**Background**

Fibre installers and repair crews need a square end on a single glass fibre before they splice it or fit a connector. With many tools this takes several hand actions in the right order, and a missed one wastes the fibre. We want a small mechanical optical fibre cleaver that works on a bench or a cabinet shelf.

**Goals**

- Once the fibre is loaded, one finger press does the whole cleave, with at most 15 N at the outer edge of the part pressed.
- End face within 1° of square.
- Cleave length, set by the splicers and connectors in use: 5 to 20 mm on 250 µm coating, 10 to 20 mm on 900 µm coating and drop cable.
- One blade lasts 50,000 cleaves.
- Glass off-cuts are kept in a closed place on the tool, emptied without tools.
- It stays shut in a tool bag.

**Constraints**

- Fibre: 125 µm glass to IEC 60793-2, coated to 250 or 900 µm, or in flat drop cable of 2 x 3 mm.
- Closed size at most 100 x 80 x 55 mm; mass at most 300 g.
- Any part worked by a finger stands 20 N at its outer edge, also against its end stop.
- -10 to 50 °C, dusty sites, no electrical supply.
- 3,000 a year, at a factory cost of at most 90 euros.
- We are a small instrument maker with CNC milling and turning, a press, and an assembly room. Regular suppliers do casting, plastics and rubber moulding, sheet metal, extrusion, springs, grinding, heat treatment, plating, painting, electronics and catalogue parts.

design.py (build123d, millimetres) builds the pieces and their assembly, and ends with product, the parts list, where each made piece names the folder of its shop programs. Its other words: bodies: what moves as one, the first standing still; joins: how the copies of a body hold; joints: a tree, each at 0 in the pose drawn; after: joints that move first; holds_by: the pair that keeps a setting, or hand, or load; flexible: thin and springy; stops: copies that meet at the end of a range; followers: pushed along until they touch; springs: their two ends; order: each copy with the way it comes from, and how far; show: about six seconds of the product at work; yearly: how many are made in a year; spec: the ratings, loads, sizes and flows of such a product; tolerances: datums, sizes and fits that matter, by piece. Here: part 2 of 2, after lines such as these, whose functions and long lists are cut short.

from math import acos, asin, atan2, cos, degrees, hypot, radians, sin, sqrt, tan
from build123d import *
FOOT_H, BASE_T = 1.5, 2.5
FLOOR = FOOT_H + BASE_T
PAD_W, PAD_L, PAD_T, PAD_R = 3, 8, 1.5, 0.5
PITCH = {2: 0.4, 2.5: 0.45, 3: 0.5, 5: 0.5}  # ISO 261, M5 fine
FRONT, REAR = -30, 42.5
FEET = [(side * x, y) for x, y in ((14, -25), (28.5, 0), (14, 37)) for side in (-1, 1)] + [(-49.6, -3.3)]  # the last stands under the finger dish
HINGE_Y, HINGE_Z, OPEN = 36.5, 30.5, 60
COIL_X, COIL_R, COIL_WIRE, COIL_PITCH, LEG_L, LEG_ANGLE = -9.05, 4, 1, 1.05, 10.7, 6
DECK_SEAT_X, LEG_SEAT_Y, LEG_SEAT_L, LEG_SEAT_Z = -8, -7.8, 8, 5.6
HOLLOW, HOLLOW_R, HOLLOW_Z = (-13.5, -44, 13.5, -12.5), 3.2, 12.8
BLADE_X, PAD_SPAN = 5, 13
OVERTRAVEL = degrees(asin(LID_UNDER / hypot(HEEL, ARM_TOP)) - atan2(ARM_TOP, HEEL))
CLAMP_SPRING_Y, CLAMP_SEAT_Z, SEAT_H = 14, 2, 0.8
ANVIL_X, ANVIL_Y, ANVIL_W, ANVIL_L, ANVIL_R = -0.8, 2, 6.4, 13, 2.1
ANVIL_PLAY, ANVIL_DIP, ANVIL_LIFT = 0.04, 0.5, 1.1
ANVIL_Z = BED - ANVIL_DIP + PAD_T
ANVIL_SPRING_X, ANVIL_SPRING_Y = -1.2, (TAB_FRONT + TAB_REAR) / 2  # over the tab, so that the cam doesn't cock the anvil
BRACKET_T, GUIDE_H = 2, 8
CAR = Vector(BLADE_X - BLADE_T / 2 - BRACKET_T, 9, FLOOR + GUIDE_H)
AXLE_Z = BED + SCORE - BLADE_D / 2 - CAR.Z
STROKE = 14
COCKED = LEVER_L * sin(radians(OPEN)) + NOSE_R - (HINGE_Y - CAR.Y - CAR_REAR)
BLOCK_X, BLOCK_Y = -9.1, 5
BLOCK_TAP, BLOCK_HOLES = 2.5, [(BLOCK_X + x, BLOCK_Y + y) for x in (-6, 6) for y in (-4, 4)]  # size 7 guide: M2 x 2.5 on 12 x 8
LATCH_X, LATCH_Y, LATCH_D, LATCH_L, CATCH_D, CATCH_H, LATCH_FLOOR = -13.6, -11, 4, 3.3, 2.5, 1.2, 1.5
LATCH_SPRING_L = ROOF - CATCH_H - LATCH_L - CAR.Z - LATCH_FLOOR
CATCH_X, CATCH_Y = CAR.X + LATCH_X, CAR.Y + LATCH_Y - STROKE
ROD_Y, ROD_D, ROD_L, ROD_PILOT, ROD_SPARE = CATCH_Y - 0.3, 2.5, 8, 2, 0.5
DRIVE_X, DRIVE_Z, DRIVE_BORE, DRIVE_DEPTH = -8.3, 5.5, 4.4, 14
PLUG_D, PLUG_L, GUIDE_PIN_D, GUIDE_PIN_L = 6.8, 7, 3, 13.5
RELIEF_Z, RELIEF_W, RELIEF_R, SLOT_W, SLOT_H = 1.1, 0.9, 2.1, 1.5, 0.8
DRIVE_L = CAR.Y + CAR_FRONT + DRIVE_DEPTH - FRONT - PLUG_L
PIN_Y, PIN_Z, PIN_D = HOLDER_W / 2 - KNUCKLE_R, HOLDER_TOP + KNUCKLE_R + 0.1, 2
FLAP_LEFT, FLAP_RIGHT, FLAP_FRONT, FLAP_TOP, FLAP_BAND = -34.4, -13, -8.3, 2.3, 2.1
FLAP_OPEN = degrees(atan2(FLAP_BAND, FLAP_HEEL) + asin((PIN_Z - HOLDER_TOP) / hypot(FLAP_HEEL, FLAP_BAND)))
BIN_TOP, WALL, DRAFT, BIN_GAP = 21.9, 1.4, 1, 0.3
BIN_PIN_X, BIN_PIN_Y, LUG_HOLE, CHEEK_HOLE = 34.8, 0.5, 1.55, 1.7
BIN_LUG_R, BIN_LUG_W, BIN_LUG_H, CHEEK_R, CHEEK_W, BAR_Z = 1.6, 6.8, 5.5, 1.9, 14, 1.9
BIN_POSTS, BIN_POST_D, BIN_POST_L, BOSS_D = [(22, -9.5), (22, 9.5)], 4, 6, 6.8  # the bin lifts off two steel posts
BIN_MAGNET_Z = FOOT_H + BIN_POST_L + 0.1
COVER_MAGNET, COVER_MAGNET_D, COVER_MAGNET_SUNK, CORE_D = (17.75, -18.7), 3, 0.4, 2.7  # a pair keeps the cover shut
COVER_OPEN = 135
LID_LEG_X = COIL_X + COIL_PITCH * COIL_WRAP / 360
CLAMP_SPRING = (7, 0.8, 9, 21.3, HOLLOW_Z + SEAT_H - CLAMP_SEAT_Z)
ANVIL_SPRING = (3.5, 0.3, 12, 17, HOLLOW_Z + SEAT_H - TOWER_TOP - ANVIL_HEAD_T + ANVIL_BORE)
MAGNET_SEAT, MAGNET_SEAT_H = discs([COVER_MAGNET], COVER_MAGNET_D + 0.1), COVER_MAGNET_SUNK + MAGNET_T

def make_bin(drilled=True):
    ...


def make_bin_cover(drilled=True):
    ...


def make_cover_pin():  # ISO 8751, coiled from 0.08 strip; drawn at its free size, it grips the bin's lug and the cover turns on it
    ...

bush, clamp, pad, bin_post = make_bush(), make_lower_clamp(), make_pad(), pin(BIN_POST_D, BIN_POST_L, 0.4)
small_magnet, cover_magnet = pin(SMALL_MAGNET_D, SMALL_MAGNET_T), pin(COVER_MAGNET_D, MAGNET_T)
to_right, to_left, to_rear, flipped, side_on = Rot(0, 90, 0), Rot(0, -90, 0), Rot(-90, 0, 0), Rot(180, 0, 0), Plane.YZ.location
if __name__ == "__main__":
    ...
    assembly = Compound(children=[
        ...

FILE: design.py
        Pos() * make_bin(),  # Bin-1
        *[Pos(x, y, FOOT_H) * bin_post for x, y in BIN_POSTS],  # Bin post
        *[Pos(x, y, BIN_MAGNET_Z) * small_magnet for x, y in BIN_POSTS],  # Bin magnet
        *[Pos(*COVER_MAGNET, z) * cover_magnet for z in (BIN_TOP - MAGNET_SEAT_H, BIN_TOP + COVER_MAGNET_SUNK)],  # Cover magnet

        Pos() * make_bin_cover(),  # Bin cover-1
        Pos(BIN_PIN_X, BIN_PIN_Y - CHEEK_W / 2, BIN_TOP) * to_rear * make_cover_pin(),  # Cover pin-1
    ])


def copies(name, *numbers):
    return [f"{name}-{n}" for n in numbers]


def made(name, material, finish, **more):
    return {name: {"folder": name.lower().replace(" ", "_"), "material": material, "finish": finish, **more}}


def put(names, way=(0, 0, 1), travel=15):
    return {"put": names.split(", ") if isinstance(names, str) else names, "from": list(way), "travel": travel}


def group(name, first, *steps):
    return {"group": name, "steps": [{"put": [first]}, *steps]}


ALLOY, STAINLESS, RUBBER, WIRE = "aluminium 6061-T6", "stainless steel 303", "rubber NBR", "stainless steel 304"
BLACK, ORANGE = "#262626 anodised aluminium", "#ee8f2e anodised aluminium"
BELOW, LEFT, RIGHT, AHEAD = (0, 0, -1), (-1, 0, 0), (1, 0, 0), (0, -1, 0)
AXIS = [0, HINGE_Y, HINGE_Z]
LEG_Y = HINGE_Y + COIL_R * sin(radians(LEG_ANGLE)) - LEG_L * cos(radians(LEG_ANGLE))
DRIVE_AT = [CAR.X + DRIVE_X, FRONT + PLUG_L, CAR.Z + DRIVE_Z]
LATCH_AT = [CATCH_X, CAR.Y + LATCH_Y, CAR.Z + LATCH_FLOOR]
SEAT_Z = HINGE_Z + HOLLOW_Z + SEAT_H
ANVIL_AT = [BLADE_X + ANVIL_SPRING_X, ANVIL_SPRING_Y]
ALL_FEET = copies("Foot", *range(1, len(FEET) + 1))

product = {
    "name": "One-step optical fibre cleaver",
    "yearly": 3000,
    "pieces": {
        **made("Body", ALLOY, BLACK, threads=[{"male": False, "d": 5, "pitch": PITCH[5], "from": [DRIVE_AT[0], FRONT + RELIEF_Z, DRIVE_AT[2]], "to": DRIVE_AT}]),
        **made("Base plate", "aluminium 5052-H32", BLACK),
        **made("Guard", "aluminium 5052-H32", "aluminium"),
        **made("Lid", "aluminium 6063-T6", ORANGE),
        **made("Nameplate", "aluminium 5052-H32", "#38383a paint"),
        **made("Hinge shaft", STAINLESS, "stainless steel"),
        **made("Bush", "phosphor bronze", "bronze"),
        **made("Lid spring", "spring steel", "blackened steel"),
        **made("Spring sleeve", "acetal (POM)", "black plastic"),
        **made("Cocking lever", "stainless steel 420", "stainless steel"),
        **made("Clamp arm", ALLOY, BLACK),
        **made("Clamp spring", WIRE, "stainless steel"),
        **made("Anvil", "brass C360", "brass"),
        **made("Anvil spring", WIRE, "stainless steel"),
        **made("Lower clamp", STAINLESS, "stainless steel"),
        **made("Pad", RUBBER, "black rubber"),
        **made("Carriage", ALLOY, BLACK),
        **made("Blade bracket", "stainless steel 304", "stainless steel"),
        **made("Blade axle", STAINLESS, "stainless steel"),
        **made("Latch pin", "stainless steel 420", "stainless steel"),
        **made("Latch spring", WIRE, "stainless steel"),
        **made("Spring guide", STAINLESS, "stainless steel", threads=[{"male": True, "d": 5, "pitch": PITCH[5], "from": [0, 0, RELIEF_Z + RELIEF_W], "to": [0, 0, PLUG_L]}]),
        **made("Drive spring", WIRE, "stainless steel"),
        **made("Buffer", "TPU", "black rubber"),

        **made("Buffer post", STAINLESS, "stainless steel"),
        **made("Holder", ALLOY, BLACK),
        **made("Groove pad", RUBBER, "black rubber"),
        **made("Flap", "free-cutting steel 11SMnPb30", "blackened steel"),
        **made("Flap pad", RUBBER, "black rubber"),
        **made("Bin", "ABS", "#2b2b2b plastic"),
        **made("Bin cover", "ABS", "#2b2b2b plastic"),
        "Blade": {"bought": "cleaver blade 22 x 5 x 3, 24 positions, ground", "material": "tungsten carbide", "finish": "steel", "grams": 11},
        "Guide rail": {"bought": "miniature linear ball guide MGN7C, rail 55", "material": "stainless steel", "finish": "steel", "grams": 12},
        "Guide block": {"bought": "miniature linear ball guide MGN7C, rail 55", "material": "stainless steel", "finish": "steel", "grams": 10,
                        "threads": [{"male": False, "d": 2, "pitch": PITCH[2], "from": [x - BLOCK_X, y - BLOCK_Y, GUIDE_H],
                                     "to": [x - BLOCK_X, y - BLOCK_Y, GUIDE_H - BLOCK_TAP]} for x, y in BLOCK_HOLES]},
        "End screw": {"bought": "slotted pan screw with large head DIN 921 M2.5x5, thread lock", "material": "stainless steel", "finish": "stainless steel",
                      "grams": 0.7, "threads": [{"male": True, "d": 2.5, "pitch": PITCH[2.5], "from": [0, 0, 0], "to": [0, 0, -5]}]},
        "Cap screw": {"bought": "ISO4762 M2x5, thread lock"},
        "Clamp screw": {"bought": "ISO4762 M2x4, thread lock"},
        "Bracket screw": {"bought": "ISO4762 M2x5"},
        "Holder screw": {"bought": "ISO4762 M2x4"},
        "Base screw": {"bought": "ISO10642 M2.5x8"},
        "Stop screw": {"bought": "ISO7380 M3x6, thread lock", "finish": "stainless steel"},
        "Lock screw": {"bought": "ISO7380 M3x5"},
        "Height screw": {"bought": "ISO4026 M3x5, nylon patch"},
        "Blade washer": {"bought": "ISO7089 M3"},
        "Release rod": {"bought": "ISO2338 2.5x8"},
        "Pivot pin": {"bought": "ISO2338 2x6"},
        "Bin post": {"bought": "ISO2338 4x6"},
        "Flap pin": {"bought": "ISO2338 2x24"},
        "Cover pin": {"bought": "coiled spring pin, light duty, ISO 8751 1.5x14", "material": "spring steel", "finish": "steel", "grams": 0.1, "flexible": True},
        "Deck magnet": {"bought": "MAGNET 8x2"},  # all magnets NdFeB N52
        "Lid magnet": {"bought": "MAGNET 8x3"},
        "Holder magnet": {"bought": "MAGNET 4x3"},
        "Bin magnet": {"bought": "MAGNET 4x3"},
        "Cover magnet": {"bought": "MAGNET 3x2"},
        "Foot": {"bought": "FOOT 8x1.5"},
    },
    "bodies": {
        "frame": ["Body-1"],
        # The shaft floats in ears and bushes, and the lever has 2 degrees of backlash in its slot: both go with the lid
        "lid": ["Lid-1", "Nameplate-1", "Hinge shaft-1", "End screw-1", "Cocking lever-1", "Release rod-1", "Lid magnet-1"],
        "arm": ["Clamp arm-1", "Pad-3", "Pad-4", "Clamp spring-1"],
        "anvil": ["Anvil-1", "Pad-5", "Anvil spring-1"],
        "carriage": ["Carriage-1", "Guide block-1", "Blade bracket-1", "Height screw-1", "Blade axle-1", "Blade washer-1", "Lock screw-1",
                     "Latch spring-1", "Pivot pin-1", *copies("Cap screw", 3, 4, 5, 6), *copies("Bracket screw", 1, 2)],
        "blade": ["Blade-1"],
        "latch": ["Latch pin-1"],
        "flap": ["Flap-1", "Flap pad-1"],
        "cover": ["Bin cover-1", "Cover magnet-2"],
    },

    "joins": [
        *[[c, "Body-1", "press"] for c in copies("Bush", 1, 2)],
        *[[c, "Base plate-1", "glue"] for c in ("Guard-1", *ALL_FEET)],
        *[[c, "Base plate-1", "press"] for c in copies("Bin post", 1, 2)],
        *[[c, "Holder-1", "glue"] for c in ("Holder magnet-1", "Holder magnet-2", "Groove pad-1")],
        *[[c, "Bin-1", "glue"] for c in ("Bin magnet-1", "Bin magnet-2", "Cover magnet-1")],
        *[[f"Bin magnet-{n}", f"Bin post-{n}", "magnet"] for n in (1, 2)],
        ["Cover magnet-2", "Bin cover-1", "glue"], ["Cover pin-1", "Bin-1", "press"],
        ["Pad-1", "Lower clamp-1", "glue"], ["Pad-2", "Lower clamp-2", "glue"], ["Pad-3", "Clamp arm-1", "glue"],
        ["Pad-4", "Clamp arm-1", "glue"], ["Pad-5", "Anvil-1", "glue"], ["Flap pad-1", "Flap-1", "glue"],
        ["Deck magnet-1", "Body-1", "glue"], ["Lid magnet-1", "Lid-1", "glue"], ["Nameplate-1", "Lid-1", "glue"],
        ["Release rod-1", "Lid-1", "press"], ["Pivot pin-1", "Carriage-1", "press"],
        ["Blade axle-1", "Blade bracket-1", "press"], ["Flap pin-1", "Holder-1", "press"],
    ],
    "joints": [
        {"name": "lid", "type": "hinge", "on": "frame", "moves": "lid", "at": AXIS, "axis": LEFT, "range": [0, OPEN],
         "holds_by": ["Deck magnet-1", "Lid magnet-1"]},  # shut: 12.6 N at 53 against the springs' 535 N mm; open, its spring holds it
        {"name": "arm", "type": "hinge", "on": "lid", "moves": "arm", "at": AXIS, "axis": LEFT, "range": [-OVERTRAVEL, 0]},
        {"name": "carriage", "type": "slide", "on": "frame", "moves": "carriage", "at": [CAR.X + BLOCK_X, CAR.Y + BLOCK_Y, FLOOR], "axis": AHEAD, "range": [0, COCKED]},
        {"name": "anvil", "type": "slide", "on": "arm", "moves": "anvil", "at": [BLADE_X + ANVIL_X, ANVIL_Y, ANVIL_Z], "axis": [0, 0, 1], "range": [0, ANVIL_LIFT]},
        {"name": "latch", "type": "slide", "on": "carriage", "moves": "latch", "at": LATCH_AT, "axis": [0, 0, 1], "range": [-ROD_SPARE, CATCH_H]},
        {"name": "blade", "type": "hinge", "on": "carriage", "moves": "blade", "at": [BLADE_X, CAR.Y, CAR.Z + AXLE_Z], "axis": RIGHT,
         "holds_by": ["Blade washer-1", "Blade-1"]},
        {"name": "flap", "type": "hinge", "on": "frame", "moves": "flap", "at": [FLAP_LEFT, PIN_Y, PIN_Z], "axis": LEFT, "range": [0, FLAP_OPEN],
         "after": {"lid": OPEN}},  # shut, the magnets hold it; open, it leans on its stop past centre
        {"name": "cover", "type": "hinge", "on": "frame", "moves": "cover", "at": [BIN_PIN_X, BIN_PIN_Y, BIN_TOP], "axis": [0, 1, 0],
         "range": [0, COVER_OPEN], "after": {"lid": OPEN}, "holds_by": ["Cover magnet-1", "Cover magnet-2"]},  # open, it leans on its stop past centre
    ],
    "stops": [
        {"joint": "lid", "at": 0, "between": ["Lid-1", "Body-1"]},
        {"joint": "lid", "at": OPEN, "between": ["Lid-1", "Body-1"]},
        {"joint": "arm", "at": -OVERTRAVEL, "between": ["Clamp arm-1", "Lid-1"]},
        {"joint": "carriage", "at": 0, "between": ["Carriage-1", "Buffer-1"]},
        {"joint": "anvil", "at": 0, "between": ["Anvil-1", "Clamp arm-1"]},
        {"joint": "flap", "at": 0, "between": ["Flap-1", "Holder-1"]},  # its pad lands first, so the magnets press the fibre
        {"joint": "flap", "at": FLAP_OPEN, "between": ["Flap-1", "Holder-1"]},
        {"joint": "cover", "at": 0, "between": ["Bin cover-1", "Bin-1"]},
        {"joint": "cover", "at": COVER_OPEN, "between": ["Bin cover-1", "Bin-1"]},
    ],
    "followers": [
        {"joint": "arm", "between": ["Pad-3", "Pad-1"], "toward": -1},
        {"joint": "carriage", "between": ["Carriage-1", "Cocking lever-1"], "toward": -1},
        {"joint": "latch", "between": ["Latch pin-1", "Body-1", "Release rod-1"], "toward": 1},
        {"joint": "anvil", "between": ["Anvil-1", "Blade bracket-1"], "toward": -1},
    ],
    "springs": [
        {"copy": "Lid spring-1", "from": ["frame", [COIL_X, LEG_Y, HINGE_Z - LEG_SEAT_Z + COIL_WIRE / 2]],
         "to": ["lid", [LID_LEG_X, LEG_Y, HINGE_Z + LEG_SEAT_Z - COIL_WIRE / 2]]},
        {"copy": "Clamp spring-1", "from": ["arm", [BLADE_X, CLAMP_SPRING_Y, SEAT_Z - CLAMP_SPRING[4]]], "to": ["lid", [BLADE_X, CLAMP_SPRING_Y, SEAT_Z]]},
        {"copy": "Anvil spring-1", "from": ["anvil", [*ANVIL_AT, SEAT_Z - ANVIL_SPRING[4]]], "to": ["lid", [*ANVIL_AT, SEAT_Z]]},
        {"copy": "Drive spring-1", "from": ["frame", DRIVE_AT], "to": ["carriage", [DRIVE_AT[0], DRIVE_AT[1] + DRIVE_L, DRIVE_AT[2]]]},
        {"copy": "Latch spring-1", "from": ["carriage", LATCH_AT], "to": ["latch", [*LATCH_AT[:2], LATCH_AT[2] + LATCH_SPRING_L]]},
    ],
    "order": [
        {"put": ["Body-1"]},
        put("Bush-1", LEFT), put("Bush-2", RIGHT), group("post", "Buffer post-1", put("Buffer-1")), put("@post", BELOW, 25),
        put("Deck magnet-1, Stop screw-1"),
        group("holder", "Holder-1", put("Holder magnet-1, Holder magnet-2, Groove pad-1")), put("@holder"), put(copies("Holder screw", 1, 2)),
        group("flap", "Flap-1", put("Flap pad-1", BELOW)), put("@flap"), put("Flap pin-1", LEFT, 42),
        # Rail and carriage are held square to the plate by a fixture while their screws are tightened
        group("slide", "Base plate-1", put("Guard-1, Bin post-1, Bin post-2"), put("Guide rail-1, Guide block-1"), put(copies("Cap screw", 1, 2)),
              group("carriage", "Carriage-1", put("Pivot pin-1", RIGHT)), put("@carriage"),
              put(copies("Cap screw", 3, 4, 5, 6)), put("Height screw-1", BELOW, 20),
              group("bracket", "Blade bracket-1", put("Blade axle-1", LEFT)), put("@bracket", RIGHT, 35), put(copies("Bracket screw", 1, 2), RIGHT, 35),
              {"put": ["Blade-1"], "path": [[5, 0, 0], [0, 0, 25]]}, put("Blade washer-1", RIGHT, 35), put("Lock screw-1", RIGHT, 35), put("Latch spring-1"), put("Latch pin-1")),
        put("@slide", BELOW, 30), put(copies("Base screw", 1, 2, 3, 4), BELOW),
        put("Drive spring-1", AHEAD, 40), put("Spring guide-1", AHEAD, 25),
        put(copies("Lower clamp", 1, 2)), put(copies("Clamp screw", 1, 2, 3, 4)), put(copies("Pad", 1, 2)),
        group("arm", "Clamp arm-1", put(copies("Pad", 3, 4), BELOW), put("Anvil-1"), put("Pad-5", BELOW), put("Clamp spring-1, Anvil spring-1")),
        # A slave pin keeps arm, lever and sleeve between the lugs until the shaft pushes it out; ears and bushes get damping grease
        put("@arm"), put("Cocking lever-1", travel=30), group("coil", "Spring sleeve-1", put("Lid spring-1", LEFT)), put("@coil"),
        group("lid", "Lid-1", put("Release rod-1, Lid magnet-1", BELOW), put("Nameplate-1")),
        put("@lid", travel=25), put("Hinge shaft-1", LEFT, 45), put("End screw-1", RIGHT),
        group("bin", "Bin-1", put(copies("Bin magnet", 1, 2), BELOW), put("Cover magnet-1"),
              group("cover", "Bin cover-1", put("Cover magnet-2", BELOW)), put("@cover"), put("Cover pin-1", AHEAD, 20)),
        {"put": ["@bin"], "path": [[0, 0, 4], [25, 0, 0]]}, put(ALL_FEET, BELOW),
    ],
    "show": [
        {"move": {"lid": OPEN}, "seconds": 1.2},  # opening cocks the carriage
        {"move": {"flap": 120, "cover": 130}, "seconds": 0.7},
        {"move": {"flap": 0, "cover": 0}, "seconds": 0.7},
        {"move": {"lid": OPEN - 8, "carriage": STROKE + 0.1}, "seconds": 0.3},  # the latch takes the carriage over
        {"move": {"lid": OVERTRAVEL, "carriage": STROKE + 0.1}, "seconds": 1.2},  # the pads clamp
        {"move": {"lid": 0, "carriage": STROKE + 0.1}, "seconds": 0.7},  # the rod frees the latch
        {"move": {"carriage": 0}, "seconds": 1.2},
    ],
    "tolerances": {"Pad": {"datums": [[0, 0, 0]], "features": [{"at": [0, 0, PAD_T], "place": 0.035}]}},  # it sets the glass over the returning blade
    "spec": {"size": [90.7, 72.5, 45.8], "grams": 222, "celsius": [-10, 50],
             "work": [{"drive": "lid", "by": "finger", "out": "carriage", "travel": STROKE}],
             "loads": [{"joint": "lid", "newtons": 20}]},
}
